We run a regional group of public hospitals and health centres. We will tender for robots that drive themselves through lobbies and corridors, disinfect them and screen visitors.
Staff do both jobs by hand today, and we cannot fill the night shifts.

1. Supply 100 a year, at no more than 30,000 euros each with tooling included.
2. Measure at most 600 mm wide, 800 mm long and 1,750 mm high, and weigh at most 125 kg. Turn round within a circle of 850 mm.
3. Travel at 1.2 m/s or more. Climb ramps of 1 in 12, stand on them with the power off, and cross lift sills 10 mm high on dry floors.
4. Run on 24 V for 5 hours a charge at a mean of 330 W, half of the time travelling and half standing with the lamps lit. Recharge at a dock without help.
5. Light surfaces on both sides with ultraviolet, from 0.7 to 1.3 m high, with at least 70 W of lamps a side. Mist the floor.
6. No lamp may burn while a person is near, even one who stands still, while the robot is open, or after an emergency stop, whatever the software does.
7. Read skin temperature without contact, speak, and show messages on a screen of at least 380 mm diagonal.
8. Give hand sanitiser in an opening at least 200 mm wide and 180 mm high, between 0.6 and 0.9 m above the floor.
9. Carry 5 kg of liquids. If the tank leaks empty, all of it must stay inside and off live parts.
10. Stop within 1 m from full speed on level floors, also freshly misted ones. Near people, touch them with no more than 150 N. Notice table tops and bed frames as well as feet.
11. Stay upright when pushed sideways with 150 N at 1.4 m.
12. Be protected to IP20. Battery, wheels and motors must be changed on site with the rest left assembled, and nobody may lift more than 25 kg alone.

The designer's answer:

**What the building asks of the wheels**

I expect 110 kg. On a 1 in 12 ramp the weight pulls back with 110 × 9.81 × 0.083 = 90 N. Rolling adds about 20 N, and a start at 1 m/s² another 110 N. Two wheels of 200 mm then need 11 N m each, or nearly 13 N m at the 125 kg limit.

The turning circle settles where the axle goes. An 800 mm body with its driven axle 150 mm from the tail would sweep 1,300 mm. With the axle in the middle, the farthest point is the bumper's crown at 365 mm, so the robot turns within 730 mm.

**Six wheels that all have to touch**

A middle axle needs castors at both ends. If the drive wheels were fixed, they would hang free at the foot of a ramp. The castors touch 178 and 238 mm from the axle, so the floor falls away by 178 × 238 / 416 × 0.083 = 8.5 mm. Each drive unit therefore slides on two upright posts, 10 mm down and 15 mm up. Four springs press with 82 N each. With the units' own weight the drive wheels carry about 515 N, and the castors the other 565 N.

The wheel stands 53 mm outboard of the posts, and each post's two bushes are 125 mm apart. Under the wheel's load they would jam only at a friction above 125 / (2 × 53) = 1.2, far beyond bronze on steel.

Each castor hangs on a sprung rocker that gives way at 320 N in forward travel, so that a hard sill lifts the castor instead of jolting the chassis.

**Drive: geared, with a small brake**

A gearless hub motor would need 13 N m continuously, and a brake of at least 4.5 N m to hold the ramp. I use a 0.75 N m frameless motor behind two spur stages, 17:91 and 17:79, which make 24.9:1. At 92% efficiency that gives 17 N m rated, and 3,200 rpm gives 1.35 m/s. A 0.4 N m spring-applied brake on the motor shaft then holds 2 × 0.4 × 24.9 / 0.1 = 200 N against the ramp's 90 N.

At the 48 N m peak the slow stage's teeth carry 48 / 0.0494 = 970 N. On a 16 mm face at module 1.25 that is about 160 MPa of bending, modest for 42CrMo4. The flanks' pressure of about 880 MPa governs and needs hardened teeth, which the model doesn't call for yet; their life has to be worked out. Two 6004 bearings carry the wheel, so the motor takes none of its load. At full bump a wheel presses with about 430 N, and its outboard bearing takes 430 × 84 / 44 = 820 N of its 5 kN static rating, which leaves room for gear and side forces.

**Stopping a tall body on a wet floor**

A slow stop needs room, and a fast one tips the robot or skids. I estimate the centre of mass 505 mm high and 17 mm behind the axle. The rear castors lift at (565 × 178 + 1,080 × 17) / (110 × 505) = 2.1 m/s². I set the quick stop at 1.3 m/s². It takes 0.7 m and asks a friction of nearly 0.3, about what a misted floor gives.

This is why the 19 kg battery lies on the floor plate and not in the cabinet. Raising it by 0.4 m would lower the lifting limit to 1.9 m/s².

A safety laser scanner, 200 mm above the floor, commands the stop. A low laser sees small things, and a depth camera in the head looks for table tops and bed frames. Near people the robot creeps at 0.15 m/s behind a floating bumper. Four springs let the bumper give from 70 N where its switches trip to 135 N at the end of its 20 mm stroke.

**Lamps that must not meet people**

A lamp mast on the roof would shine into faces and take the cameras' place. Lamps in the flanks leave the front to visitors. Each flank has four 20 W tubes, 80 W in all, reaching from 0.61 to 1.43 m.

Infrared presence sensors alone miss a person who stands still, so two radars over each bank join them. They look out through plastic panes, since metal would blind them. Alone they would leave gaps of 40° ahead and behind. A fifth radar therefore looks ahead through the plastic front from 1.0 m, 140° across, and a sixth stands upright on the rear panel and looks back, 100° across. Sensors, door switch and stop relay feed a safety controller that holds two contactors in series. The computer can ask for light but cannot force it.

**Face, hands and liquid**

The thermal camera looks through an open hole at 1.48 m, because ordinary glass and plastic block body heat. The 17 inch screen sits lower, behind a tinted window. The sanitiser bay is 244 mm wide, with 207 mm clear between spout and drip pan.

The two-chamber tank stands in a tray as high as itself. The tray holds 6.5 l, about 6 l after the tank's own plastic. It slides out through the rear door for filling. A foam kerb rings the pumps, and a gasketed hatch covers the drive controller below.

**Shells and frames for 100 a year**

Injection moulds for covers this large cost tens of thousands of euros each, which 100 robots a year cannot carry at the price asked. The bowed covers are vacuum-formed in 3 mm ABS and routed. This wants open shapes without undercuts, and bonded blocks where screws go. The deep bay would form thin at its corners, so it is bent from flat sheet and cemented.

The chassis is a box of laser-cut aluminium 5052: a 5 mm floor plate, a 6 mm deck and 4 mm bulkheads, riveted and screwed. A welded frame would need a fixture and machining after welding. The cabinet is a frame of four posts and twelve rails in 30 mm slotted profile, whose slots take shelves, lamps and panels anywhere. Gear cases, shafts, hubs, guides and small blocks are machined. Motors, brakes, bearings, castors, tubes, sensors, computers and tank are bought.

**Cables, building and service**

The battery's cores are 6 mm² behind a 40 A fuse, for 20 A in work. Power climbs one side of the cabinet and data the other, through glands beside the hatch, and both cross above the tank.

Drive units are built on the bench and slid in from the sides before the deck closes the chassis. Frame, controller, shelves and head follow, then skins, tubes and covers. A drive comes out sideways after its side cover, its plugs and four shoulder screws, with the bridge's screws slackened. The motor's plugs lie under the hatch, which is reached once the tank's tray is out. The battery slides out at the rear behind a screwed bar.

**Check against the brief**

- Price: not costed; parts, labour and tooling must be added up before release. Formed covers, folded sheet, slotted profile and bought units serve it.
- Size: met, at 500 × 715 × 1,557 mm and a 730 mm circle. Mass: 110 kg is an estimate, to be weighed.
- Speed: met, 1.35 m/s. Ramp: met, with 11 N m needed of 17, 8.5 mm of droop needed of 10, and brakes at twice the load. At the ramp's foot the drooped wheels press with only 515 - 4 × 5.9 × 8.5 = 315 N, so the drives' 1 m/s² must be lowered for a start there.
- Sills: to be tested. Pushing the rear castors over 10 mm takes about 265 N, a friction of 0.51, so it works only on dry floors. In reverse the rockers hardly yield.
- Running time: 25.6 V × 72 Ah / 330 W = 5.6 h, to be tested; below 90% of its capacity an aged pack misses 5 h and must be replaced. With everything on at once it draws 20 A and lasts 3.6 h. Docking: contacts are fitted, but the dock has yet to be drawn and tested.
- Lamps: met, 80 W a side over the whole height asked. Floor misting and the lamp interlock: to be tested, the interlock with a still person on every side. Lamps off while open: missed, but for the rear door, which has a switch; lamp guards and side panels rely on their screws. These and all other removable panels need coded switches in series with the door's, whose places, magnets and leads have to be worked out.
- Skin temperature and speech: to be tested. Screen: met, 427 mm diagonal.
- Sanitiser opening: met, 244 × 207 mm clear, between 0.65 and 0.86 m.
- Liquid: the tank's 5 l carry 5 kg of water, but only about 4.7 kg with alcohol sanitiser, for which it must grow. The tray holds all 5 kg. A burst hose outside tray and kerb is to be tested.
- Stopping: 0.7 m on the level, which leaves 0.2 s to react, to be tested on mist. Downhill on a ramp the same stop asks a friction of 0.45 and brings the rear castors to the point of lifting. Down ramps, which its map marks, the robot therefore keeps to 0.4 m/s and stops at 0.4 m/s². That takes 0.2 m and asks a friction of 110 × (0.4 + 0.82) / 515 = 0.26. A ramp missing from the map would still get the harder stop, so the safety controller needs a tilt sensor. If the gentler one stayed set on the level, it would take 1.6 m from full speed, so the safety controller closes the brakes as soon as a stop lags; to be tested.
- Touch: 135 N at full stroke when hit squarely. But a leg meets the fixed front after 15 mm, and a stop from 0.15 m/s takes an estimated 14.4 mm: too close, so the bumper must stand further out. Hit off centre, the bumper rocks instead of sliding; to be tested. Sides and tail have no bumper and miss the limit: they need soft switching edges, as deep as the robot's stopping distance asks.
- Table tops, bed frames and feet: to be tested, the feet with the low laser at 58 mm. The depth camera is no safety device, so what stops the robot when it fails has to be worked out.
- Sideways push: missed. I estimate 105 to 120 N at 1.4 m, the price of a narrow base without outriggers. The castors must stand wider, with ballast on the floor plate for the rest. Both have to be worked out: castors and side edges must share the 600 mm of width, and the ballast must stay within 125 kg in all.
- IP20: to be tested. The lamp guard's openings are nearly 50 mm wide, so protection there rests on touch-safe lampholders and on the reflector behind them. Grommets narrow its 14 mm cable holes to 8 mm, under the 12.5 mm that IP20 allows.
- Service: met for the battery, at 19 kg, and the wheels, under 3 kg each and unscrewed from the side or below with the robot jacked up. A drive unit weighs about 10 kg and leaves cabinet and deck in place, but tank tray and hatch must come out first, so for motors the target is missed in part. Each drive needs plugs behind its side cover instead; room for them and their leads beside the moving drive has to be worked out.

**What can still burn, bump or topple**

The model that follows has none of the changes still asked for above: switches on the other panels, soft edges, wider castors with ballast, drive plugs behind the side covers, hardened gears, a tilt sensor, a bumper further out, a larger tank, a gentler start at the foot of ramps, a safe answer to a failed depth camera, and the dock. All of them hold up release.

design.py (build123d, millimetres) builds the pieces and their assembly, and ends with product, the parts list, where each made piece names the folder of its shop programs. Its other words: bodies: what moves as one, the first standing still; joins: how the copies of a body hold; joints: a tree, each at 0 in the pose drawn; stops: copies that meet at the end of a range; couples: gears, screws, belts and cables; rolls: how it runs on the floor; springs: their two ends; cables: drawn only; order: each copy with the way it comes from, and how far; show: about six seconds of the product at work; along: threaded on before the wire is fixed; yearly: how many are made in a year; spec: the ratings, loads, sizes and flows of such a product; drives: what moves each axis; tools: tool points with their payload; tolerances: datums, sizes and fits that matter, by piece. Part 1 of 7:

FILE: design.py
"""Indoor disinfection and health-screening robot: a lamp and sensor cabinet on a differential-drive platform.

The origin is on the floor under the middle of the axle; the robot faces -y and its left is +x.
Chassis plates and skins keep that origin, so that their heights read from the floor.
"""

import math
from functools import cache

from build123d import *


# ---- Outside of the platform
NOSE = 350  # axle to the crown of the front, and of the tail
BASE_HALF, BASE_CROWN, BASE_CORNER = 240, 340, 60
BASE_TOP = 383
WALL = 3  # formed covers and shells
SIDE_END = 224  # the side covers end this far from the axle
SKIRT_Z, BUMPER_Z = 45, 40
BUMPER_HALF, BUMPER_LEAD, BUMPER_END, BUMPER_DRAFT = 245, 15, -231, 4  # it stands ahead of every fixed part, and its ends pass outside the side covers
SLOT_Z, SLOT_END = (178, 215), -100  # the laser's slot
NOTCH_HALF, NOTCH_Z, NOTCH_R = 130, 71, 8  # the low laser's notch in the bumper
DISC_D, DISC_Z, DISC_RISE, DISC_WALL = 176, 205, 10, 2.7
HOOD_DRAFT, HOOD_FLANGE = 3, 44  # the front cover leans in this far, and its flange ends this far in
TAIL_SLOPE = 2.5  # degrees
SONAR_Z, SONAR_PITCH, SONAR_SIZE, SONAR_DEEP = 340, 52, 20, 12
HATCH_HALF, HATCH_TOP, HATCH_GAP = 122, 312, 1.5  # battery door; the seam over it runs on round both rear corners

# ---- Outside of the cabinet
CAB_HALF, CAB_CROWN, CAB_CORNER = 245, 300, 25
CAB_BACK, CAB_BACK_R = 245, 16
CAB_SEAM = -215  # the front shells meet the side panels here
CAB_FOOT, WAIST_TOP, CAB_TOP, CAP_TOP = 386, 474, 1535, 1557
FACE_Z = (1035, 1430)
SCREEN_Y, SCREEN_Z, SCREEN_SIZE = -254, 1192, (360, 230)
POCKET_SIZE, POCKET_Z = (380, 270), 1199
FACE_CAMERA_Z, FACE_CAMERA_D = 1391, 16
CAMERA_X, CAMERA_Z, CAMERA_HOLE = 21, 1481, 38
MIC_Z, MIC_D = 1451, 10
GRILLE_FIRST, GRILLE_STEP, GRILLE_SLOTS, GRILLE_Z, GRILLE_SIZE = 20, 5.5, 5, 1483, (6, 77)
PRESENCE_ANGLE, PRESENCE_Z, PRESENCE_D = 45, 992, 18.5  # holes for M18 x 1
BAY_SIZE, BAY_Z, BAY_BACK, BAY_R = (244, 228), 749, -165, 9
CORNER_X, CORNER_Z = 183, 430  # the nozzle openings
RECESS_Y, RECESS_Z, RECESS_SIZE = 17, 1018, (404, 916)
PAN_SIZE, PAN_Y, BAY_LIP = (200, 150, 18), -86, 5  # the drip pan lies loose behind the lip that the shell makes round the bay
BAY_SIDE, BAY_ROOM = BAY_SIZE[0] / 2 + BAY_LIP, (BAY_Z - BAY_SIZE[1] / 2 - BAY_LIP, BAY_Z + BAY_SIZE[1] / 2 + BAY_LIP)
PANEL_T = 2
PANEL_SCREW_Y, PANEL_SCREW_Z = (-150, 205), 1508
RADAR_WINDOW, RADAR_WINDOW_TOP, RADAR_PANE_LAP = 140, 1524, (12, 9)  # over each lamp bank the metal gives way to a white plastic pane
DOOR_HALF, DOOR_Z, DOOR_VENT_Z = 178, (388, 1177), 728

# ---- Chassis
FLOOR_Z, FLOOR_T = 50, 5
FLOOR_TOP = FLOOR_Z + FLOOR_T
DECK_Z, DECK_T = 374, 6
DECK_TOP = DECK_Z + DECK_T
BULKHEAD_Y, BULKHEAD_T, BULKHEAD_HALF = 125, 4, 220
BULKHEAD_IN = BULKHEAD_Y - BULKHEAD_T
TAB_X, TAB_Z = 229, (81, 337)  # the tabs that carry the side covers' magnets
WEB_Y, NOSE_HALF = -195, 98
BAY_HALF, BAY_T, BAY_END = 90, 3, 298
BAY_MID = (FLOOR_TOP + DECK_Z) / 2
BATTERY_SIZE, RUNNER_T, RUNNER_X = (178, 250, 245), 10, 55
BATTERY_Y, BATTERY_Z = BAY_END - BATTERY_SIZE[1], FLOOR_TOP + RUNNER_T
SOCKET_HALF, SOCKET_Z = (30, 13), BATTERY_Z + 83  # the battery's socket
BACKSTOP_T, PLUG_FLANGE, PLUG_L, POLE_D = 4, 2.5, 25, 6
PLUG_BACK = BATTERY_Y - BACKSTOP_T - PLUG_L
PLUG_FUNNEL, SOCKET_NOSE = 2.5, 1.5  # lead-ins that catch the pack 4.5 off centre; the bay lets it stray 2
BAR_T, BAR_SCREW_X = 3, 108  # bar and screws come out through the battery door
MAGNET_T, STRIKE_T, REAR_MAGNET_X, REAR_MAGNET_Z = 5, 3, 138, (100, HATCH_TOP)
CONTACT_Y, CONTACT_X, CONTACT_BLOCK_T = 262, 22, 12
CONTACT_SLEEVE_D, TERMINAL_WASHER_T, CRANK = 8, 1, 7.8
BRIDGE_Z, BRIDGE_T = 295, 4
LASER_Y, LASER_Z, LASER_BACK = -268, 200, -214
LOW_LASER_Y, LOW_LASER_Z, LOW_LASER_BACK = -290, 58, -260
CARRIER_Y, CARRIER_TOP, CARRIER_T, BUMPER_TRAVEL = -241, 175, 3, 20
PIN_X, PIN_Z, BUSH_FLANGE = 70, (152, 85), 2
SENSOR_X, SENSOR_Z, SENSOR_GAP = 44, (112, 148), 25  # the switches are set to trip after 1.5 mm, and stay 5 clear at the stop
CORE_WAY = (128, (-120, 47))  # the controller lifts out through deck and adapter plate, and all its plugs lie open to the hand in front of it
CORE_Y, CORE_HALF, CORE_Z, CORE_TOP = (-70, 45), 100, BRIDGE_Z + BRIDGE_T, 372
PILLAR_L = 40  # the battery's cores turn up under the board

# ---- Drive unit, with z along the axle from the gear case's joint face, and y up
WHEEL_D, WHEEL_W, TRACK, RIM_D, FLANGE_D, TYRE_SIPES = 200, 50, 400, 110, 125, 48
TYRE_STRETCH, BEAD_SQUEEZE = 5, 1.5  # they hold 45 N m or more; the tread slips at about 20
SPLIT_X = 122
WHEEL_IN = TRACK / 2 - WHEEL_W / 2 - SPLIT_X
PINION_TEETH, LAY_TEETH, WHEEL_TEETH = 17, 91, 79
FAST_MODULE, SLOW_MODULE, BACKLASH = 1, 1.25, 0.08
LAY_Y = SLOW_MODULE * (PINION_TEETH + WHEEL_TEETH) / 2
MOTOR_Y = LAY_Y + FAST_MODULE * (PINION_TEETH + LAY_TEETH) / 2
CASE_W, CASE_Y, CASE_T, CASE_DEEP, BOSS_D, BOSS_Z = 120, (-58, 160), 44, 32, 56, 54
GEAR_ROOMS = ((0, 52.5), (LAY_Y, 48.5), (MOTOR_Y, 14))  # y and radius
CASE_BORE, PINION_WAY, DOWEL_SLIP = 31, 22, 5.04
FLOAT, LEDGE, RELIEF = 0.3, 3, 1.5  # end play of a shaft; ledge under an outer ring; room under an inner one
COVER_T, REGISTER_D, REGISTER_DEEP = 16, 75, 2
HOUSING_D, HOUSING_END, HOUSING_PCD, STACK_Z, MOTOR_ROOM = 90, -54, 82, -22, -42
HUB_SEAT, SHIM_T = 64, 1  # the hub bears on a hardened ring, and that on the shaft's shoulder
BRAKE_PCD, ENCODER_PLATE_T, ENCODER_EAR = 40, 4, 2.5
CASE_TAP, SLIDE_TAP, SHROUD_TAP, BRAKE_TAP, END_TAP, DOWEL_DEEP = 13, 11.6, 11, 10, 21, 10  # depths of blind holes
POST_D, POST_Y, POST_OUT, BLOCK_Y = 16, 80, 25, (-20, 115)
FITTED_D, FITTED_L, FITTED_THREAD = 8, 16, (2.5, 11)  # ISO 7379 8 x 16, M6: its shoulder locates a post, and its head clamps it
POST_SEAT, POST_TAP, POST_WASHER_T = 10, 23, 4
DROOP, BUMP, RING_T = 10, 15, 12
B6000, B6001, B6004 = (10, 26, 8, 15.1), (12, 28, 8, 17.1), (20, 42, 12, 27)  # bore, outside, width, inner ring
KEYS = {"gear": (6, 14, 3.5, 22), "wheel": (5, 32, 3, 81.5), "lay": (4, 10, 2.5, 6), "brake": (2, 6, 1.2, -61)}  # DIN 6885: width, length, depth, place

# ---- Castor unit, about its swivel; every rocker trails behind its pivot, so that a sill lifts it
SWIVEL_X, SWIVEL_Y = 164, 208
ROCKER_Z, ROCKER_T, ROCKER_HALF, ROCKER_SWING = 100, 18, 35, 8
PIVOT_Y, STOP_PIN_Y, SPRING_Y = -48, 8, 22
STOP_PIN_D, STOP_PIN_L = 8, 85  # ISO 8752
PIVOT_Z = ROCKER_Z + ROCKER_T / 2
FORK_HALF, FORK_TOP, FORK_T = 36.4, 164, 3

# ---- Cabinet frame
ADAPTER_T, PROFILE, LIP = 6, 30, 3
ADAPTER_TOP = CAB_FOOT + ADAPTER_T
HATCH_T, HATCH_RIM, HATCH_LIFT = 3, 16, 2  # the controller's hatch lies on spacers that set its gasket's squeeze
FRAME_X, FRAME_Y = 195, (-175, 228)
ROOF_Z, ROOF_T = 1526, 3
SIDE_RAIL_Z, CROSS_RAIL_Z = (648, 968, 1388), (608, 1000, 1416)
SHELF_T = 2
SHELF_Z = [z + PROFILE / 2 + SHELF_T for z in SIDE_RAIL_Z[:2]]
REFLECTOR_X, REFLECTOR_T, REFLECTOR_RIM = FRAME_X + PROFILE / 2, 1.5, 32
GUARD_POST = 27  # the guard stands on posts inside the side panel's window, and comes off from outside
GUARD_Z = REFLECTOR_T + GUARD_POST
TUBE_D, TUBE_L, TUBE_RISE, TUBE_PITCH, CLIP_PITCH = 16, 398, 17, (164, 426), 214
WIRE_D, MESH_PITCH, RODS, WIRES, STRIP_Y = 2.5, 50.8, 8, 18, 450
RIB_X, RIB_L, RIB_ARCHES = (-127, 0, 127), 874, 9  # the ribs that keep the guard off the tubes
TANK_SIZE, TANK_Y, PORT_H = (260, 166, 128), 154, 10
TRAY_HALF, TRAY_LENGTH, TRAY_HEIGHT, TRAY_EAR = 150, TANK_SIZE[1] + 2 + 2 * WALL, 136, 176  # the tray holds 6.5 l, and both chambers 5
TANK_X = WALL + 1 + TANK_SIZE[0] / 2 - TRAY_HALF
RIB_AT = TANK_X + TANK_SIZE[0] / 2 + 1  # a rib keeps the tank off the leak sensor
PLUGS_Y, COUPLING_H = 55, 24  # hoses and leads are unplugged just inside the door, and the tray slides out with the tank to be filled
COUPLINGS = [(x, PLUGS_Y) for x in (70, -70)]
PUMP_Y, KERB_SIZE, KERB_W = -172, (356, 68, 8), 6
RADAR_SIZE, RADAR_SEAT, RADAR_PITCH, RADAR_TILT = (60, 20, 12), (223, 1513), 160, 40  # they look down over the lamps, clear of metal to 70 degrees below level
DEPTH_SIZE, DEPTH_AT, DEPTH_TILT = (36, 30, 24), (50, -330, 1388), 25  # behind the tinted face, it sees from head height down to the floor 0.5 m ahead
DEPTH_WINDOW, DEPTH_WINDOW_Z, DEPTH_BOX = (44, 56), 1380, (25, -293, (1347, 1418))
HINGE_X, HINGE_Z, LOCK_AT = 179, (550, 1080), (-150, 800)

UP, DOWN, LEFT, RIGHT, FRONT, BACK = (0, 0, 1), (0, 0, -1), (1, 0, 0), (-1, 0, 0), (0, -1, 0), (0, 1, 0)
SIDES = (1, -1)
ON = (Align.CENTER, Align.CENTER, Align.MIN)
CUT = Mode.SUBTRACT
CLEAR = {3: 3.4, 4: 4.5, 5: 5.5, 6: 6.6, 8: 9}
CLINCH = {3: (4.2, 6.3, 1.5), 4: (5.4, 7.9, 2), 5: (6.4, 8.7, 2), 6: (8.7, 11, 4)}  # hole, body, height
PILOT, PILOT_DEEP = {2.9: 2.3, 3.5: 2.7, 4.2: 3.3}, 17
LEAD_IN = 0.5
RIVET_HOLE = {4: 4.1, 4.8: 4.9}


# ---------------------------------------------------------------- Features
def spot(x, y, z, way=UP, along=None):
    """A place on a face: z stands out of it, x runs along a groove."""
    return Location(Plane((x, y, z), x_dir=along, z_dir=way))


def grid(way, xs, ys, zs, along=None):
    return [spot(x, y, z, way, along) for x in xs for y in ys for z in zs]


def both(size, about=0):
    return (about + size, about - size)


def up(z, y=0):
    return Pos(0, y, z)


def handed(*heights):
    """A block on the left, and the same block turned over on the right."""
    return [Location((0, 0, z), (0, 90 - 90 * s, 0)) for z in heights for s in SIDES]


def within(frames, places):
    return [frame * place for frame in frames for place in places]


def sunk(places, depth):
    return [place * Pos(0, 0, -depth) for place in places]


def under(places, grip):
    """The far side of a clamped stack, where its nuts sit."""
    return [place * Location((0, 0, -grip), (180, 0, 0)) for place in places]


def on_crown(crown, angle, radius, z):
    """A place on the bowed front, with y pointing inward."""
    return Location((0, crown - NOSE, z), (0, 0, angle)) * Pos(0, -radius, 0)


def drill(places, d, depth=16, above=None):
    above = depth if above is None else above
    with Locations(*sunk(places, depth)):
        Cylinder(d / 2, depth + above, align=ON, mode=CUT)


def blind(places, d, depth):
    drill(places, d, depth, above=0)


def lead_in(places, d):
    """Chamfers the mouths of bores."""
    with Locations(*sunk(places, LEAD_IN)):
        Cone(d / 2, d / 2 + LEAD_IN, LEAD_IN, align=ON, mode=CUT)


def ends(zs):
    return [spot(0, 0, zs[0], DOWN), spot(0, 0, zs[1])]


def rounded_rectangle(w, h, r):
    with BuildSketch() as shape:
        RectangleRounded(w, h, r) if r else Rectangle(w, h)
    return shape.sketch


def prism(profile, axis, span, mode=Mode.ADD):
    """Extrudes a profile along an axis; it is drawn in (y, z), (x, z) or (x, y)."""
    plane, way = {"X": (Plane.YZ, LEFT), "Y": (Plane.XZ, BACK), "Z": (Plane.XY, UP)}[axis]
    extrude(Pos(Vector(way) * min(span)) * plane.location * profile, abs(span[1] - span[0]), dir=way, mode=mode)


def block(xs, ys, zs, r=0, axis="Z", mode=Mode.ADD):
    """A block between sizes, with its corners rounded about an axis."""
    us, vs, span = {"X": (ys, zs, xs), "Y": (xs, zs, ys), "Z": (xs, ys, zs)}[axis]
    prism(Pos(sum(us) / 2, sum(vs) / 2) * rounded_rectangle(abs(us[1] - us[0]), abs(vs[1] - vs[0]), r), axis, span, mode)


def polygon(points, r=0):
    with BuildSketch() as shape:
        with BuildLine():
            Polyline(*points, close=True)
        make_face()
        if r:
            fillet(shape.vertices(), r)
    return shape.sketch


def folded(points, t, radii):
    """The section of a bent sheet that lies to the left of the points."""
    line = [Vector(p) for p in points]
    ways = [(b - a).normalized() for a, b in zip(line, line[1:])]
    lefts = [Vector(-w.Y, w.X) for w in ways]
    mitres = [p + (m + n) * (t / (1 + m.dot(n))) for p, m, n in zip(line[1:], lefts, lefts[1:])]
    with BuildSketch() as section:
        add(polygon([*line, line[-1] + lefts[-1] * t, *mitres[::-1], line[0] + lefts[0] * t]))
        for p, q, u, w, r in zip(line[1:], mitres, ways, ways[1:], radii):
            inner, outer = (q, p) if u.cross(w).Z > 0 else (p, q)
            fillet(section.vertices().sort_by_distance(inner)[0], r)
            fillet(section.vertices().sort_by_distance(outer)[0], r + t)
    return section.sketch


def fold(axis, points, t, span, radii=None):
    prism(folded(points, t, radii or [t] * len(points)), axis, span)


def turned(points):
    """Revolves (diameter, z) points about z."""
    revolve(Plane.XZ * polygon([(d / 2, z) for d, z in points]), Axis.Z)


def nose(half, crown, corner, inset, back, flare=0):
    """The plan of a bowed front with round corners, as far as y = back; its flanks open by the flare, in degrees."""
    centre, x, r, a = crown - NOSE, half - corner, corner - inset, math.radians(flare)
    run = math.sqrt((crown - corner) ** 2 - x**2)
    k, w, y, end = (crown - inset) / (crown - corner), x + r * math.cos(a), centre - run - r * math.sin(a), max(back, -200)
    wide = w + (end - y) * math.tan(a)
    with BuildSketch() as plan:
        with BuildLine():
            ThreePointArc((-x * k, centre - run * k), (0, inset - NOSE), (x * k, centre - run * k))
            for side in SIDES:
                RadiusArc((side * x * k, centre - run * k), (side * w, y), -side * r)
            Polyline((w, y), (wide, end), (-wide, end), (-w, y))
        make_face()
        if back < -200:
            with Locations((0, back)):
                Rectangle(2 * half + 10, 200, align=(Align.CENTER, Align.MIN), mode=CUT)
    return plan.sketch


def base_plan(inset, back):
    return nose(BASE_HALF, BASE_CROWN, BASE_CORNER, inset, back)


def bumper_plan(inset, back):
    return Pos(0, -BUMPER_LEAD) * nose(BUMPER_HALF, BASE_CROWN, BASE_CORNER, inset, back + BUMPER_LEAD, BUMPER_DRAFT)


def tail_plan(inset, front):
    return Rot(0, 0, 180) * base_plan(inset, -front)


def cabinet_front(inset, back=CAB_SEAM - 1):
    return nose(CAB_HALF, CAB_CROWN, CAB_CORNER, inset, back)


def cabinet_plan(inset, back, corner):
    with BuildSketch() as plan:
        add(cabinet_front(inset, back))
        fillet(plan.vertices().group_by(Axis.Y)[-1], corner)
    return plan.sketch


def skin(plan, inset, back, zs):
    """An upright bowed wall of one thickness."""
    prism(plan(inset, back), "Z", zs)
    prism(plan(inset + WALL, back + 5), "Z", zs, CUT)


def pocket(w, h, r, y, z, way, draft, inset):
    """The plug of a drafted pocket whose floor lies at y; inset grows it by a wall."""
    grow = inset * math.tan(math.radians(45 - draft / 2))
    floor = Plane((0, y, z), x_dir=LEFT, z_dir=way).offset(-inset)
    with BuildPart() as plug:
        extrude(floor * rounded_rectangle(w + 2 * grow, h + 2 * grow, r + grow), 200, taper=-draft)
    return plug.part


def blend(body, floor, inset):
    """Rounds the rim and the root of a formed pocket, on its outer or its inner face."""
    fillet(max((f for f in body.faces() if f.inner_wires()), key=lambda f: f.area).inner_wires()[0].edges(), 2 * WALL - inset)
    fillet(min(body.faces(), key=lambda f: f.distance_to(floor)).outer_wire().edges(), WALL + inset)


# ---------------------------------------------------------------- Where units and fasteners sit
HERE = [Location()]
TURNED = [Location(), Rot(0, 0, 180)]
DRIVES = [spot(s * SPLIT_X, 0, WHEEL_D / 2, (s, 0, 0), (0, s, 0)) for s in SIDES]
CASTORS = [Pos(s * SWIVEL_X, e * SWIVEL_Y, 0) for e in (-1, 1) for s in SIDES]
BANKS = [spot(s * REFLECTOR_X, RECESS_Y, RECESS_Z, (s, 0, 0), (0, s, 0)) for s in SIDES]
DISCS = [spot(s * BASE_HALF, 0, DISC_Z, (s, 0, 0), (0, s, 0)) for s in SIDES]
BAY_WALLS = [Pos(0, 0, BAY_MID), Location((0, 0, BAY_MID), (0, 180, 0))]
POST_X = SPLIT_X + POST_OUT

FLOOR_RIVETS = grid(DOWN, (*both(110), *both(152)), both(106), [FLOOR_Z]) + grid(DOWN, both(45), (-106, -175), [FLOOR_Z])
NOSE_RIVETS = grid(BACK, both(114), [-BULKHEAD_IN], (80, 240, 278))
BRIDGE_SCREWS = [spot(x, e * BULKHEAD_Y, 314, (0, e, 0)) for x in (138, 160) for e in SIDES]
FORK_RIVETS = {e: grid((0, -e, 0), both(53), [e * (BULKHEAD_IN - SWIVEL_Y)], (112, 146)) for e in (-1, 1)}  # front and rear
BRACKET_RIVETS = within(CASTORS[:2], FORK_RIVETS[-1]) + within(CASTORS[2:], FORK_RIVETS[1])
STOP_RIVETS = grid(DOWN, both(60), [BATTERY_Y - 20], [FLOOR_Z])
PLUG_SCREWS = grid(FRONT, both(41), [BATTERY_Y - BACKSTOP_T - PLUG_FLANGE], [SOCKET_Z])
BATTERY_POLES = grid(BACK, (22, 8), [PLUG_BACK], [SOCKET_Z])  # plus and minus
BULKHEAD_SCREWS = [spot(x, y, DECK_TOP) for y in (-141, 141) for x in (*both(60), *both(180))]
NOSE_SCREWS = grid(UP, both(45), [-175], [DECK_TOP])
BAY_FLANGE_HOLES = grid(UP, [77], (172, 210), [DECK_Z - BAY_MID])
BAY_TOP_SCREWS = grid(UP, both(77), (172, 210), [DECK_TOP])
BAY_FOOT_SCREWS = grid(DOWN, both(77), (172, 210), [FLOOR_Z])
BAR_HOLES = grid(BACK, [BAR_SCREW_X], [BAY_END], both(45))
BAR_SCREWS = sunk(within(BAY_WALLS, BAR_HOLES), -BAR_T)
RUNNERS = grid(UP, both(RUNNER_X), [BATTERY_Y + 125], [FLOOR_TOP])
RUNNER_HOLES = grid(UP, [0], both(50), [RUNNER_T - 0.5])
CONTACT_BLOCK_SCREWS = grid(DOWN, both(RUNNER_X), both(18, CONTACT_Y), [FLOOR_Z - CONTACT_BLOCK_T])
CONTACTS = grid(DOWN, both(CONTACT_X), [CONTACT_Y], [FLOOR_Z - CONTACT_BLOCK_T], LEFT)
CONTACT_HOLES = grid(UP, [0], both(18), [4])
POST_FEET = grid(DOWN, both(POST_X), both(POST_Y), [FLOOR_Z])
POST_HEADS = grid(UP, [POST_X], both(POST_Y), [BRIDGE_Z + BRIDGE_T])
BUFFER_HOLE = [spot(SPLIT_X + 18, 0, BRIDGE_Z, DOWN)]
CORE_HOLES = grid(UP, [115], both(33), [CORE_Z + 4])
LASER_SCREWS = grid(BACK, both(36), [WEB_Y + BULKHEAD_T], (240, 300))
LOW_LASER_SCREWS = grid(BACK, both(20), [WEB_Y + BULKHEAD_T], [95])
LASER_TAPS = within([Pos(0, LASER_BACK - LASER_Y - WEB_Y - BULKHEAD_T, -LASER_Z)], LASER_SCREWS)
LOW_LASER_TAPS = within([Pos(0, LOW_LASER_BACK - LOW_LASER_Y - WEB_Y - BULKHEAD_T, -LOW_LASER_Z)], LOW_LASER_SCREWS)
LASER_WAYS, SPEAKER_WAYS, SONAR_WAY = grid(FRONT, [0], [WEB_Y], (95, 270)), grid(FRONT, both(185), [-BULKHEAD_Y], [335]), [spot(0, BULKHEAD_Y, SONAR_Z - 4, BACK)]
WAY_D = {"laser": 18, "speaker": 12, "sonar": 24, "riser": 18, "lamp": 14}  # holes for cable grommets
BUMPER_PINS = grid(BACK, both(PIN_X), [CARRIER_Y], PIN_Z)
BUMPER_SENSORS = grid(FRONT, both(SENSOR_X), [WEB_Y], SENSOR_Z)
BLOCK_PILOT = [Pos(0, 18, 0)]
BUMPER_BLOCKS = [Pos(0, -BUMPER_LEAD, 0) * on_crown(BASE_CROWN, a, BASE_CROWN - WALL, CARRIER_TOP - CARRIER_T) for a in (-26, 0, 26)]
BROW_BLOCKS = [on_crown(CAB_CROWN, a, CAB_CROWN - WALL, ROOF_Z) for a in (-49, -12, 12, 49)]
CAP_BLOCKS = grid(DOWN, both(120), (-100, 150), [ROOF_Z + ROOF_T])
HOOD_BLOCK_T, HOOD_SCREW_AT = 20, (205, -215)  # reached with a side cover off
HOOD_SCREWS = grid(DOWN, both(HOOD_SCREW_AT[0]), HOOD_SCREW_AT[1:], [DECK_Z - HOOD_BLOCK_T])
GRILLE_ANGLE = GRILLE_FIRST + GRILLE_STEP * (GRILLE_SLOTS - 1) / 2
BASE_SPEAKERS = [on_crown(BASE_CROWN, s * GRILLE_ANGLE, 275, DECK_Z) for s in SIDES]
HEAD_SPEAKERS = [on_crown(CAB_CROWN, s * GRILLE_ANGLE, 275, ROOF_Z) for s in SIDES]
SPEAKER_RIVETS = grid(UP, both(22), [20], [0])
SPEAKER_SEAT = spot(0, 0, GRILLE_Z - ROOF_Z, FRONT, LEFT)
SPEAKER_HOLES = within([SPEAKER_SEAT], grid(UP, both(26.5), both(26.5), [0.8]))
SONAR_X = [(k - 1.5) * SONAR_PITCH for k in range(4)]
LIGHT_BOARD_D, LIGHT_WINDOW_D, BOARD_T = 162, 136, 1.6
LIGHT_HOLES = [Rot(0, 0, a) * Pos(75, 0, BOARD_T) for a in (90, 210, 330)]
CORE_BOARD_SIZE, IO_BOARD_SIZE = (186, 84), (130, 80)
CORE_BOARD_HOLES, IO_BOARD_HOLES = [grid(UP, both(w / 2 - 5), both(h / 2 - 5), [BOARD_T]) for w, h in (CORE_BOARD_SIZE, IO_BOARD_SIZE)]
CORE_BOARD_HOLES += [spot(30, 14, BOARD_T), spot(-30, -24, BOARD_T)]  # under the fuses
CORE_BOARD, IO_BOARD = Pos(0, -2, CORE_Z + 2 + PILLAR_L), Pos(0, 110, SHELF_Z[1] + 8)
LIGHT_PLUG = (0, 13)
CORE_PLUGS = {name: (x, 30) for name, x in zip(("right side", "panel", "sonar", "payload", "left side"), range(-72, 73, 36))}
CORE_LINKS = {"left stop": (76, 8), "right stop": (-76, 8), "safety": (-76, -8), "battery signal": (-76, -21)}
CORE_WIRES = {"battery": (22, -34), "charger": (-22, -37), "left drive": (52, -37), "right drive": (-52, -37), "computer": (0, -33), "logic": (-30, 12)}
WIRE_PADS = {"battery": (4.4, 7), "charger": (3.6, 6), "left drive": (3.6, 6), "right drive": (3.6, 6), "computer": (1.75, 2.7)}  # hole and half pitch, for cores of 6, 4 and 1 mm2
WIRE_HOLES = [(d, [Pos(x, CORE_WIRES[name][1], 0) for x in both(half, CORE_WIRES[name][0])]) for name, (d, half) in WIRE_PADS.items()]
IO_PLUGS = {
    **{name: (x, -32) for name, x in zip(("serial", "hand", "level", "leak", "display", "computer", "modem"), range(-45, 46, 15))},
    **{name: (x, 33) for name, x in zip(("right fan", "left fan", "status", "brake release", "off", "on", "key"), range(-24, 49, 12))},
    "supply": (57, 16), "right pump": (-57, -23), "left pump": (-57, -10), "pump stop": (-57, 4), "safety": (-57, 21),
}
CORE_UNITS = [Pos(x, y, CORE_Z + 2) for x, y in ((60, -2), (-60, -2), (0, 4))]  # two servo drives and the navigation computer
CORE_UNIT_HOLES = grid(DOWN, [0], both(24), [-2])
SIGNAL_SOCKETS = grid(FRONT, (-72, -36, 0, 36, 72), [CORE_Y[0]], [358], LEFT)
DATA_SOCKETS = grid(FRONT, [32 * (k - 2.5) for k in range(6)], [CORE_Y[0]], [339], LEFT)  # right drive, safety controller, battery, scanner, low laser, left drive
POWER_SOCKETS = grid(FRONT, (-66, -22, 22, 66), [CORE_Y[0]], [318], LEFT)  # right motor, charger, battery, left motor
SOCKET_SIZES = {"signal": (22, 10), "data": (20, 8), "power": (32, 14)}

CASE_SCREWS = [spot(s * x, y, -COVER_T, DOWN) for x, y in ((46, -40), (52, 32), (50, 100), (46, 146)) for s in SIDES]
CASE_DOWELS = [spot(-53, -22, 0, DOWN), spot(53, 124, 0, DOWN)]
SHROUD_SCREWS = [spot(s * x, y, CASE_T + 2) for x, y in ((52, 32), (40, 140)) for s in SIDES]
SLIDE_BLOCKS = [Pos(s * POST_Y, sum(BLOCK_Y) / 2, 0) for s in SIDES]
SLIDE_HOLES = grid(DOWN, [0], (-50, 0, 50), [0])
MOTOR_AXIS = Pos(0, MOTOR_Y, 0)
HOUSING_HOLES = [Rot(0, 0, a) * spot(HOUSING_PCD / 2, 0, HOUSING_END, DOWN) for a in (45, 135, 225, 315)]
BRAKE_HOLES = [Rot(0, 0, a) * spot(BRAKE_PCD / 2, 0, HOUSING_END, DOWN) for a in (30, 150, 270)]
ENCODER_HOLES = grid(UP, both(20), [0], [0])
ENCODER_LOCK = grid(FRONT, [0], [-6], [4.75])  # the set screw in the code disc's hub
CASTOR_SCREWS = grid(DOWN, both(25.75), both(30.75), [ROCKER_Z - 2.5])

ADAPTER_SCREWS = grid(UP, both(160), (-105, 20, 190), [ADAPTER_TOP])
FRAME_FEET = grid(DOWN, both(FRAME_X), FRAME_Y, [CAB_FOOT])
FRAME_HEADS = grid(UP, both(FRAME_X), FRAME_Y, [ROOF_Z + ROOF_T])
GROMMET_D = 30
GLAND_X, GLAND_Y, GLAND_D = 188, -100, 20  # M20 x 1.5; the risers keep clear of the hatch and of the tank's way out
GLANDS, RISER_WAYS = [grid(UP, both(GLAND_X), [GLAND_Y], [z]) for z in (ADAPTER_TOP, DECK_TOP)]
TANK_TRAY = up(ADAPTER_TOP, TANK_Y)
LEAK_SENSORS = [TANK_TRAY * Pos((RIB_AT + WALL + TRAY_HALF - WALL) / 2, 0, WALL), Pos(-20, PUMP_Y, ADAPTER_TOP)]  # on the floor of the tray, and inside the pumps' kerb
HATCH_X, HATCH_Y = CORE_WAY[0] + HATCH_RIM / 2, (CORE_WAY[1][0] - HATCH_RIM / 2, CORE_WAY[1][1] + HATCH_RIM / 2)
HATCH_SCREWS = [spot(x, y, ADAPTER_TOP + HATCH_LIFT + HATCH_T) for y, xs in ((HATCH_Y[0], (1, 3)), (sum(HATCH_Y) / 2, (1,)), (HATCH_Y[1], (1, 3))) for k in xs for x in both(HATCH_X / k)]  # about 90 apart, all round
RISER_X, RISER_Y, LAMP_RISER_Y = 150, 180, 75
WAIST_POSTS = grid(UP, both(226), (-150, 170), [ADAPTER_TOP])
NOZZLE_BOXES = [Location((s * 211, -253, ADAPTER_TOP), (0, 0, s * 45)) for s in SIDES]
NOZZLE_BOX_HOLES = grid(UP, both(22), [38], [4])
TRAY_HOLES = grid(UP, both(165), [60], [WALL])
SHELF_HOLES = grid(UP, both(FRAME_X), (-120, 150), [0], BACK)
REFLECTOR_SCREWS = grid(UP, both(140), [z - RECESS_Z for z in SIDE_RAIL_Z], [REFLECTOR_T], LEFT)
TUBES = grid(UP, both(TUBE_PITCH[0] / 2), both(TUBE_PITCH[1] / 2), [REFLECTOR_T], LEFT)
HOLDERS = within(TUBES, [Location((0, e * (TUBE_L / 2 + 6.5), 0), (0, 0, 90 - 90 * e)) for e in SIDES])
CLIPS = within(TUBES, [Pos(0, e * CLIP_PITCH / 2, 0) for e in SIDES])
LEAD_HOLES = grid(UP, both(TUBE_PITCH[0] / 2 - 26), (0, *both(TUBE_PITCH[1] - 7)), [REFLECTOR_T])
GUARD_POSTS = grid(UP, both(100), both(STRIP_Y), [REFLECTOR_T])
PANEL_SCREWS = [spot(s * CAB_HALF, y, PANEL_SCREW_Z, (s, 0, 0)) for s in SIDES for y in PANEL_SCREW_Y]
RETURN_SCREWS = grid(BACK, both(FRAME_X), [CAB_BACK], (430, 850, 1470), UP)
DISPLAY_BACK = SCREEN_Y + 35
VESA_SCREWS = grid(BACK, both(50), [DISPLAY_BACK + 2], both(50, SCREEN_Z))  # VESA 100
DISPLAY_BRACKET_SCREWS = grid(FRONT, both(FRAME_X), [FRAME_Y[0] - PROFILE / 2 - 2], both(45, SCREEN_Z), UP)
EAR_X = FRAME_X - PROFILE / 2 - 12
SHELL_BLOCKS, BEZEL_BLOCKS = handed(510, 930), handed(1364)
EAR_HOLE = [spot(EAR_X, FRAME_Y[0], 0, RIGHT, UP)]
CAMERA_BACK = -284
CAMERAS = grid(FRONT, both(CAMERA_X), [CAMERA_BACK], [CAMERA_Z], LEFT)
CAMERA_HOLES = grid(DOWN, [0], both(14), [-2])
CAMERA_RIVETS = grid(UP, both(25), [CAMERA_BACK + 20], [ROOF_Z + ROOF_T])
ANTENNAS = grid(UP, both(150), [30], [ROOF_Z + ROOF_T])
FLANKS = within([up(0, RECESS_Y)], TURNED)
RADAR_SEATS = grid(Vector(LEFT).rotate(Axis.Y, RADAR_TILT), RADAR_SEAT[:1], both(RADAR_PITCH / 2), RADAR_SEAT[1:], BACK)
RADAR_HOLES = grid(UP, both(RADAR_SIZE[0] / 2 + 6), [0], [2])
RADAR_RIVETS = grid(UP, [205], both(100), [ROOF_Z + ROOF_T])
FRONT_RADAR_AT = (60, FRAME_Y[0] - PROFILE / 2 - 2, CROSS_RAIL_Z[1])  # on a plate before the middle cross rail, beside the hand sensor's lead
FRONT_RADAR, REAR_RADAR = spot(*FRONT_RADAR_AT, FRONT, RIGHT), spot(103, CAB_BACK, 1472, BACK, UP)
FRONT_RADAR_SCREWS = grid(FRONT, both(56, FRONT_RADAR_AT[0]), FRONT_RADAR_AT[1:2], FRONT_RADAR_AT[2:], LEFT)
DEPTH_CAMERA = spot(*DEPTH_AT, Vector(FRONT).rotate(Axis.X, DEPTH_TILT), LEFT)
DEPTH_HOLES = grid(DOWN, both(12), [0], [-DEPTH_SIZE[2] - WALL])
FRONT_PRESENCE = [on_crown(CAB_CROWN, s * PRESENCE_ANGLE, CAB_CROWN, PRESENCE_Z) * Rot(90, 0, 0) for s in SIDES]
REAR_PRESENCE = grid(BACK, both(145), [CAB_BACK], [1490])
BAY_FLOOR, BAY_CEILING = [up(z, BAY_BACK) for z in BAY_ROOM]
SPOUT, HAND_SENSOR = [BAY_CEILING * spot(0, y, 0, DOWN) for y in (-95, -50)]
HINGES = [spot(HINGE_X, CAB_BACK, z, BACK, RIGHT) for z in HINGE_Z]
HINGE_FRAME_SCREWS = grid(BACK, [FRAME_X], [CAB_BACK + 2], [z - dz for z in HINGE_Z for dz in (10, 30)], UP)
HINGE_DOOR_SCREWS = grid(BACK, [2 * HINGE_X - FRAME_X], [CAB_BACK + 2], [z + dz for z in HINGE_Z for dz in (10, 30)])
LOCK = spot(LOCK_AT[0], CAB_BACK, LOCK_AT[1], BACK, RIGHT)
DOOR_SWITCH = Pos(-120, FRAME_Y[1], CROSS_RAIL_Z[1] + PROFILE / 2)
DOOR_SWITCH_HOLES = grid(UP, both(14), [0], [12], LEFT)
OPERATOR_SCREWS = grid(BACK, (-140, 0, 140), [CAB_BACK], [CROSS_RAIL_Z[2]], LEFT)
CLEATS = handed(DOOR_Z[1] + 23)
CLEAT_POST_HOLE, CLEAT_PANEL_HOLE = [spot(FRAME_X - PROFILE / 2 - 2, FRAME_Y[1], 0, RIGHT, UP)], [spot(162, CAB_BACK, 0, BACK)]
OPERATOR_SCREEN = spot(0, CAB_BACK, 1482, BACK, RIGHT)
OPERATOR_SCREEN_HOLES = grid(UP, both(66), both(30), [4])
KEY_SWITCH, STOP_BUTTON = [spot(x, CAB_BACK, 1352, BACK, RIGHT) for x in (130, -110)]
PUSH_BUTTONS = grid(BACK, (70, 25, -20), [CAB_BACK], [1352], RIGHT)  # on, off, brake release
FANS = grid(FRONT, both(85), [CAB_BACK - PANEL_T], [1250], LEFT)
FAN_SCREWS = within(FANS, grid(DOWN, both(41.25), both(41.25), [-PANEL_T - 8]))

# Bought units that stand on two ears: length, width, height, and where they stand
UNITS = {
    "Ballast": ((150, 40, 30), [Location((x, -45, SHELF_Z[0]), (0, 0, 90)) for x in (150, 100, -100, -150)]),
    "Converter": ((120, 100, 40), [Location((0, -50, SHELF_Z[0]), (0, 0, 90))]),
    "Lamp contactor": ((75, 45, 80), [Location((x, 125, SHELF_Z[0]), (0, 0, 90)) for x in (-105, -55)]),
    "Safety relay": ((100, 23, 95), [Location((0, 125, SHELF_Z[0]), (0, 0, 90))]),
    "Fuse block": ((80, 50, 35), [Location((70, 125, SHELF_Z[0]), (0, 0, 90))]),
    "Computer": ((180, 120, 55), [Pos(-55, -55, SHELF_Z[1])]),
    "Modem": ((110, 80, 28), [Location((120, -55, SHELF_Z[1]), (0, 0, 90))]),
    "Spray pump": ((100, 46, 46), [Pos(80, PUMP_Y, ADAPTER_TOP)]),
    "Sanitiser pump": ((70, 46, 46), [Pos(-105, PUMP_Y, ADAPTER_TOP)]),
    "Charge diode": ((50, 30, 20), [Location((CONTACT_X, -38, FLOOR_TOP), (0, 0, 90))]),
    "Main fuse": ((60, 24, 22), [Location((58, -45, FLOOR_TOP), (0, 0, 90))]),
    "Safety controller": ((80, 45, 70), [Location((-65, -42, FLOOR_TOP), (0, 0, 90))]),
    "Lamp controller": ((80, 45, 70), [Location((100, 112, SHELF_Z[1]), (0, 0, 90))]),
}


def ear_holes(name):
    return grid(UP, both(UNITS[name][0][0] / 2 + 7), [0], [2])


def pump_ports(name):
    """The inlet, then an outlet for each nozzle."""
    l, _, h = UNITS[name][0]
    return [Pos(l / 2 - 15, 12, h), *[Pos(l / 2 - 15 + dx, -12, h) for dx in (both(6) if name == "Spray pump" else [0])]]


def unit_screws(*names):
    return [place for name in names for place in within(UNITS[name][1], ear_holes(name))]


POWER_UNITS, DATA_UNITS = ("Ballast", "Converter", "Lamp contactor", "Safety relay", "Fuse block"), ("Computer", "Modem", "Lamp controller")
PUMPS, FLOOR_UNITS = ("Spray pump", "Sanitiser pump"), ("Charge diode", "Main fuse", "Safety controller")


# ---------------------------------------------------------------- Chassis
@cache
def make_floor_plate():
    half = [(93, WEB_Y + 4), (93, -BULKHEAD_Y), (170, -BULKHEAD_Y), (170, -66), (98, -66), (98, 66), (170, 66), (170, BULKHEAD_Y), (93, BULKHEAD_Y), (93, BAY_END)]
    with BuildPart() as plate:
        prism(polygon(half + [(-x, y) for x, y in half[::-1]], 5), "Z", (FLOOR_Z, FLOOR_TOP))
        block(both(34), (CONTACT_Y - 31, CONTACT_Y + 28), (FLOOR_Z, FLOOR_TOP), 5, mode=CUT)  # the charge contacts' terminals
        block(both(34), (-161, -131), (FLOOR_Z, FLOOR_TOP), 6, mode=CUT)  # a key reaches the low laser's screws here
        drill(FLOOR_RIVETS + STOP_RIVETS, RIVET_HOLE[4.8])
        drill(BAY_FOOT_SCREWS, CLEAR[5])
        drill(POST_FEET, FITTED_D)
        drill(within(RUNNERS, RUNNER_HOLES) + CONTACT_BLOCK_SCREWS + unit_screws(*FLOOR_UNITS), 4, 20)
    return plate.part


def bulkhead(end):
    """What both bulkheads share: a foot toward the axle, a flange under the deck, and four tabs for magnets."""
    y, inner = end * BULKHEAD_Y, end * BULKHEAD_IN
    block(both(BULKHEAD_HALF), (y, inner), (FLOOR_TOP + 9, DECK_Z - 9))
    block(both(232), (y, inner), (101, 168), 5, "Y")  # seats of the castor brackets
    fold("X", [(end * 96, FLOOR_TOP), (y, FLOOR_TOP), (y, 80)][::end], BULKHEAD_T, both(168))
    fold("X", [(end * 153, DECK_Z), (inner, DECK_Z), (inner, 350)][::end], BULKHEAD_T, both(200))
    for side in SIDES:
        for z in TAB_Z:
            fold("Z", [(side * 210, inner), (side * TAB_X, inner), (side * TAB_X, end * 158)][:: end * side], BULKHEAD_T, both(15, z))
    drill(FLOOR_RIVETS + BRACKET_RIVETS, RIVET_HOLE[4.8], 10)
    drill(within(TURNED, BRIDGE_SCREWS), CLEAR[5], 10)
    drill(BULKHEAD_SCREWS, CLINCH[5][0], 12)


@cache
def make_front_bulkhead():
    with BuildPart() as plate:
        bulkhead(-1)
        block(both(82), (-130, -115), (100, 340), 12, "Y", CUT)  # cable way to the nose
        for side in SIDES:
            block((side * 190, side * 250), (-130, -115), both(20, LASER_Z), 6, "Y", CUT)  # the laser looks past here
        drill(NOSE_RIVETS, RIVET_HOLE[4.8], 6)
        drill(SPEAKER_WAYS, WAY_D["speaker"], 6)
    return plate.part


@cache
def make_rear_bulkhead():
    with BuildPart() as plate:
        bulkhead(1)
        block(both(BAY_HALF + 1), (90, 130), (0, BATTERY_Z + BATTERY_SIZE[2] + 1), 2, "Y", CUT)  # the battery's way
        drill(SONAR_WAY, WAY_D["sonar"], 6)
    return plate.part


@cache
def make_nose_frame():
    x, y, t = NOSE_HALF - BULKHEAD_T, WEB_Y + BULKHEAD_T, BULKHEAD_T
    with BuildPart() as frame:
        fold("Z", [(126, -BULKHEAD_Y), (x, -BULKHEAD_Y), (x, y), (-x, y), (-x, -BULKHEAD_Y), (-126, -BULKHEAD_Y)], t, (FLOOR_TOP + 9, DECK_Z - 9))
        block(both(130), (-BULKHEAD_Y - 12, -100), (97, 225), mode=CUT)  # room for the castor brackets
        fold("X", [(WEB_Y, 80), (WEB_Y, FLOOR_TOP), (-163, FLOOR_TOP)], t, both(70))
        fold("X", [(-163, DECK_Z), (WEB_Y, DECK_Z), (WEB_Y, 350)], t, both(70))
        drill(FLOOR_RIVETS + NOSE_RIVETS, RIVET_HOLE[4.8], 10)
        drill(NOSE_SCREWS, CLINCH[5][0], 12)
        drill(LASER_SCREWS + LOW_LASER_SCREWS, CLEAR[5], 6)
        drill(BUMPER_PINS, 13.2, 1, above=GUIDE_L + 5)
        block(both(110), (-177, -145), (236, 326), 10, "X", CUT)  # a key reaches the laser's screws here
        drill(BUMPER_SENSORS, 12.3, 6)
        drill(LASER_WAYS, WAY_D["laser"], 6)
    return frame.part


@cache
def make_bay_wall():
    x, top = BAY_HALF + BAY_T, DECK_Z - BAY_MID
    with BuildPart() as wall:
        fold("Z", [(REAR_MAGNET_X + 13, BAY_END), (BAY_HALF, BAY_END), (BAY_HALF, BULKHEAD_Y + 1)], BAY_T, both(top - 10))
        fold("Y", [(66, -top), (x, -top), (x, top), (66, top)], BAY_T, (160, 222))
        for z in both(68):
            block((BAY_HALF, x), (160, 260), both(45, z), 12, "X", CUT)
        drill(BAY_FLANGE_HOLES + sunk(BAY_FLANGE_HOLES, 2 * top) + BAR_HOLES, CLINCH[5][0], 6)
    return wall.part


@cache
def make_drive_bridge():
    with BuildPart() as bridge:
        fold("X", [(-BULKHEAD_IN, 326), (-BULKHEAD_IN, BRIDGE_Z), (BULKHEAD_IN, BRIDGE_Z), (BULKHEAD_IN, 326)], BRIDGE_T, (105, 170))
        drill(BRIDGE_SCREWS, CLINCH[5][0], 10)
        drill(POST_HEADS, FITTED_D)
        drill(BUFFER_HOLE, CLEAR[6])
        drill(CORE_HOLES, CLINCH[4][0])
    return bridge.part


@cache
def make_deck():
    with BuildPart() as deck:
        prism(base_plan(22, SIDE_END), "Z", (DECK_Z, DECK_TOP))
        block(both(CORE_WAY[0]), (CORE_WAY[1][0], 55), (DECK_Z, DECK_TOP), 12, mode=CUT)  # the controller's way out
        drill(RISER_WAYS, WAY_D["riser"])
        drill(BULKHEAD_SCREWS + NOSE_SCREWS + BAY_TOP_SCREWS, CLEAR[5])
        drill(ADAPTER_SCREWS, CLINCH[6][0], 20)
        drill(HOOD_SCREWS, 4, 30)
        drill(within(BASE_SPEAKERS, SPEAKER_RIVETS), RIVET_HOLE[4])
    return deck.part


@cache
def make_battery_runner():
    with BuildPart() as runner:
        block(both(10), both(120), (0, RUNNER_T), 4)
        with Locations(*sunk(RUNNER_HOLES, -0.5)):
            CounterSinkHole(CLEAR[4] / 2, 5, counter_sink_angle=90)
    return runner.part


@cache
def make_battery_stop():
    with BuildPart() as stop:
        fold("X", [(BATTERY_Y - 36, FLOOR_TOP), (BATTERY_Y, FLOOR_TOP), (BATTERY_Y, SOCKET_Z + 26)], BACKSTOP_T, both(80))
        block(both(SOCKET_HALF[0] + 4), both(5, BATTERY_Y), both(SOCKET_HALF[1] + 3, SOCKET_Z), 3, "Y", CUT)
        drill(PLUG_SCREWS, 3, 8)
        block(both(34), (BATTERY_Y - 40, BATTERY_Y + 1), (40, 74), mode=CUT)  # the charge cables pass here
        drill(STOP_RIVETS, RIVET_HOLE[4.8], 10)
    return stop.part


@cache
def make_battery_bar():
    with BuildPart() as bar:
        block(both(BAR_SCREW_X + 10), (BAY_END, BAY_END + BAR_T), both(62, BAY_MID), 6, "Y")
        for x in both(54):
            block(both(34, x), (BAY_END, BAY_END + BAR_T), both(42, BAY_MID), 10, "Y", CUT)
        drill(BAR_SCREWS, CLEAR[5])
    return bar.part


@cache
def make_contact_block():
    with BuildPart() as insulator:
        block(both(66), both(32, CONTACT_Y), (FLOOR_Z - CONTACT_BLOCK_T, FLOOR_Z), 6)
        drill(CONTACT_BLOCK_SCREWS + within(CONTACTS, CONTACT_HOLES), CLEAR[4], 20)
        drill(within(CONTACTS, CONTACT_HOLES[:1]), CONTACT_SLEEVE_D + 0.2, 20)
    return insulator.part


@cache
def make_charge_contact():
    with BuildPart() as contact:
        block(both(15), both(30), (0, 4), 4)
        with Locations(*CONTACT_HOLES):
            CounterSinkHole(CLEAR[4] / 2, 4.5, counter_sink_angle=90)
    return contact.part


@cache
def make_bumper_carrier():
    with BuildPart() as carrier:
        prism(bumper_plan(WALL + 1, CARRIER_Y - 7), "Z", (CARRIER_TOP - CARRIER_T, CARRIER_TOP))
        fold("X", [(CARRIER_Y, min(PIN_Z) - 12), (CARRIER_Y, CARRIER_TOP), (CARRIER_Y - 20, CARRIER_TOP)], CARRIER_T, both(PIN_X + 15))
        block(both(30), both(5, CARRIER_Y), (60, 108), 6, "Y", CUT)  # the low laser's spacers pass here
        drill(BUMPER_PINS, 8.2, 5)
        drill(within(BUMPER_BLOCKS, BLOCK_PILOT), CLEAR[4], 5)
    return carrier.part


BUSH_RIM = CARRIER_Y - WEB_Y + BUSH_FLANGE + BUMPER_TRAVEL
BUSH_OUTSIDE = [(22, BUSH_RIM), (22, BUSH_FLANGE), (13, BUSH_FLANGE), (13, 5), (12, 5.5)]
BUSH_INSIDE = [(17, BUSH_RIM), (16, BUSH_RIM + 0.5), (16, 0), (10.5, 0), (10.5, 5.5)]


@cache
def make_bumper_bush():
    """Guides a pin and cups its spring; the carrier stops on the four rims, short of the switches."""
    with BuildPart() as bush:
        turned(BUSH_OUTSIDE + BUSH_INSIDE[::-1])
    return bush.part


@cache
def make_controller_tray():
    with BuildPart() as tray:
        fold("X", [(CORE_Y[0], CORE_TOP - 3), (CORE_Y[0], CORE_Z), (CORE_Y[1], CORE_Z), (CORE_Y[1], CORE_TOP - 3)], 2, both(CORE_HALF - 5))
        block(both(125), (CORE_Y[0] + 5, CORE_Y[1] - 4), (CORE_Z, CORE_Z + 2), 3)
        for kind, places in (("signal", SIGNAL_SOCKETS), ("data", DATA_SOCKETS), ("power", POWER_SOCKETS)):
            with Locations(*places):
                Box(*SOCKET_SIZES[kind], 8, mode=CUT)
        for x in range(-72, 73, 12):
            block(both(2, x), both(3, CORE_Y[1]), (322, 358), 1.5, "Y", CUT)  # vents
        drill(within(TURNED, CORE_HOLES), CLEAR[4])
        drill(within(CORE_UNITS, CORE_UNIT_HOLES) + within([CORE_BOARD], CORE_BOARD_HOLES), CLEAR[3], PILLAR_L + 10)
    return tray.part


@cache
def make_controller_cover():
    x, z = CORE_HALF - 2, CORE_Z + 2
    with BuildPart() as cover:
        fold("Y", [(-125, z), (-x, z), (-x, CORE_TOP - 2), (x, CORE_TOP - 2), (x, z), (125, z)], 2, CORE_Y)
        for y in range(-48, 25, 12):
            block(both(CORE_HALF + 1), both(2, y), (322, 358), 1.5, "X", CUT)  # vents
        drill(within(TURNED, CORE_HOLES), CLEAR[4], 5)
    return cover.part


def board(size, holes, wire_holes=()):
    with BuildPart() as laminate:
        block(both(size[0] / 2), both(size[1] / 2), (0, BOARD_T))
        drill(holes, 3.2)
        for d, places in wire_holes:
            drill(places, d)
    return laminate.part


@cache
def make_distribution_board():
    return board(CORE_BOARD_SIZE, CORE_BOARD_HOLES, WIRE_HOLES)


@cache
def make_io_board():
    return board(IO_BOARD_SIZE, IO_BOARD_HOLES)

@cache
def make_light_board():
    with BuildPart() as laminate:
        Cylinder(LIGHT_BOARD_D / 2, BOARD_T, align=ON)
        drill(HERE, 12)
        drill(LIGHT_HOLES, 3.2)
    return laminate.part


# ---------------------------------------------------------------- Covers of the platform
# A formed cover is its outer body less the same body set in by the wall; 'past' runs a body on beyond the trim line.
def hood_body(inset, past=0):
    lean = HOOD_DRAFT / (BASE_TOP - SLOT_Z[1])
    with BuildPart() as body:
        prism(base_plan(inset, -195), "Z", (SLOT_Z[1] - past, BASE_TOP - inset))
        draft(body.faces().filter_by(Axis.Z, reverse=True).sort_by(Axis.Y)[:-1], Plane.XY.offset(SLOT_Z[1]), math.degrees(math.atan(lean)))
        fillet(body.faces().sort_by(Axis.Z)[-1].edges().sort_by(Axis.Y)[:-1], 8 - inset)
    return body.part


@cache
def make_front_cover():
    with BuildPart() as cover:
        add(hood_body(0))
        add(hood_body(WALL, 1), mode=CUT)
        block(both(260), (-SIDE_END - 1, 0), (0, 400), mode=CUT)
        prism(base_plan(HOOD_FLANGE, -195), "Z", (DECK_Z, 400), CUT)
    return cover.part


@cache
def make_front_cover_block():
    """Bonded in a corner of the cover, whose flange lies on the deck while the block lies under it."""
    zs, lean = both(HOOD_BLOCK_T / 2), HOOD_DRAFT * (DECK_Z - SLOT_Z[1]) / (BASE_TOP - SLOT_Z[1])
    with BuildPart() as pad:
        block((190, 250), (-258, -205), zs, 4)
        prism(base_plan(WALL + lean, 0), "Z", zs, Mode.INTERSECT)
        drill([Pos(*HOOD_SCREW_AT)], CLEAR[4])
    return pad.part


@cache
def make_bumper():
    with BuildPart() as bumper:
        skin(bumper_plan, 0, BUMPER_END, (BUMPER_Z, SLOT_Z[0]))
        block(both(NOTCH_HALF), (-400, -200), (0, NOTCH_Z), NOTCH_R, "Y", CUT)
    return bumper.part


SIDE_SECTION = [(BASE_HALF, SKIRT_Z), (BASE_HALF, BASE_TOP - 1), (BASE_HALF - 19, BASE_TOP)]


@cache
def make_side_cover(side):
    with BuildPart() as cover:
        fold("Y", SIDE_SECTION, WALL, both(SIDE_END), [5])
        block((200, 260), (-300, SLOT_END), SLOT_Z, 10, "X", CUT)
        drill(DISCS[:1], LIGHT_WINDOW_D)
        drill(within(DISCS[:1], LIGHT_HOLES), 4)
        if side < 0:
            mirror(about=Plane.YZ, mode=Mode.REPLACE)
    return cover.part


def diffuser_body(inset, past=0):
    with BuildPart() as body:
        turned([(0, -past), (DISC_D - 2 * inset + past * 0.2, -past), (DISC_D - 2 * inset - (DISC_RISE - inset) * 0.2, DISC_RISE - inset), (0, DISC_RISE - inset)])
        fillet(body.edges().sort_by(Axis.Z)[-1], 7 - inset)
    return body.part


@cache
def make_light_diffuser():
    with BuildPart() as diffuser:
        add(diffuser_body(0))
        add(diffuser_body(DISC_WALL, 1), mode=CUT)
        split(bisect_by=Plane.XY.offset(0.1))  # the glue line
    return diffuser.part
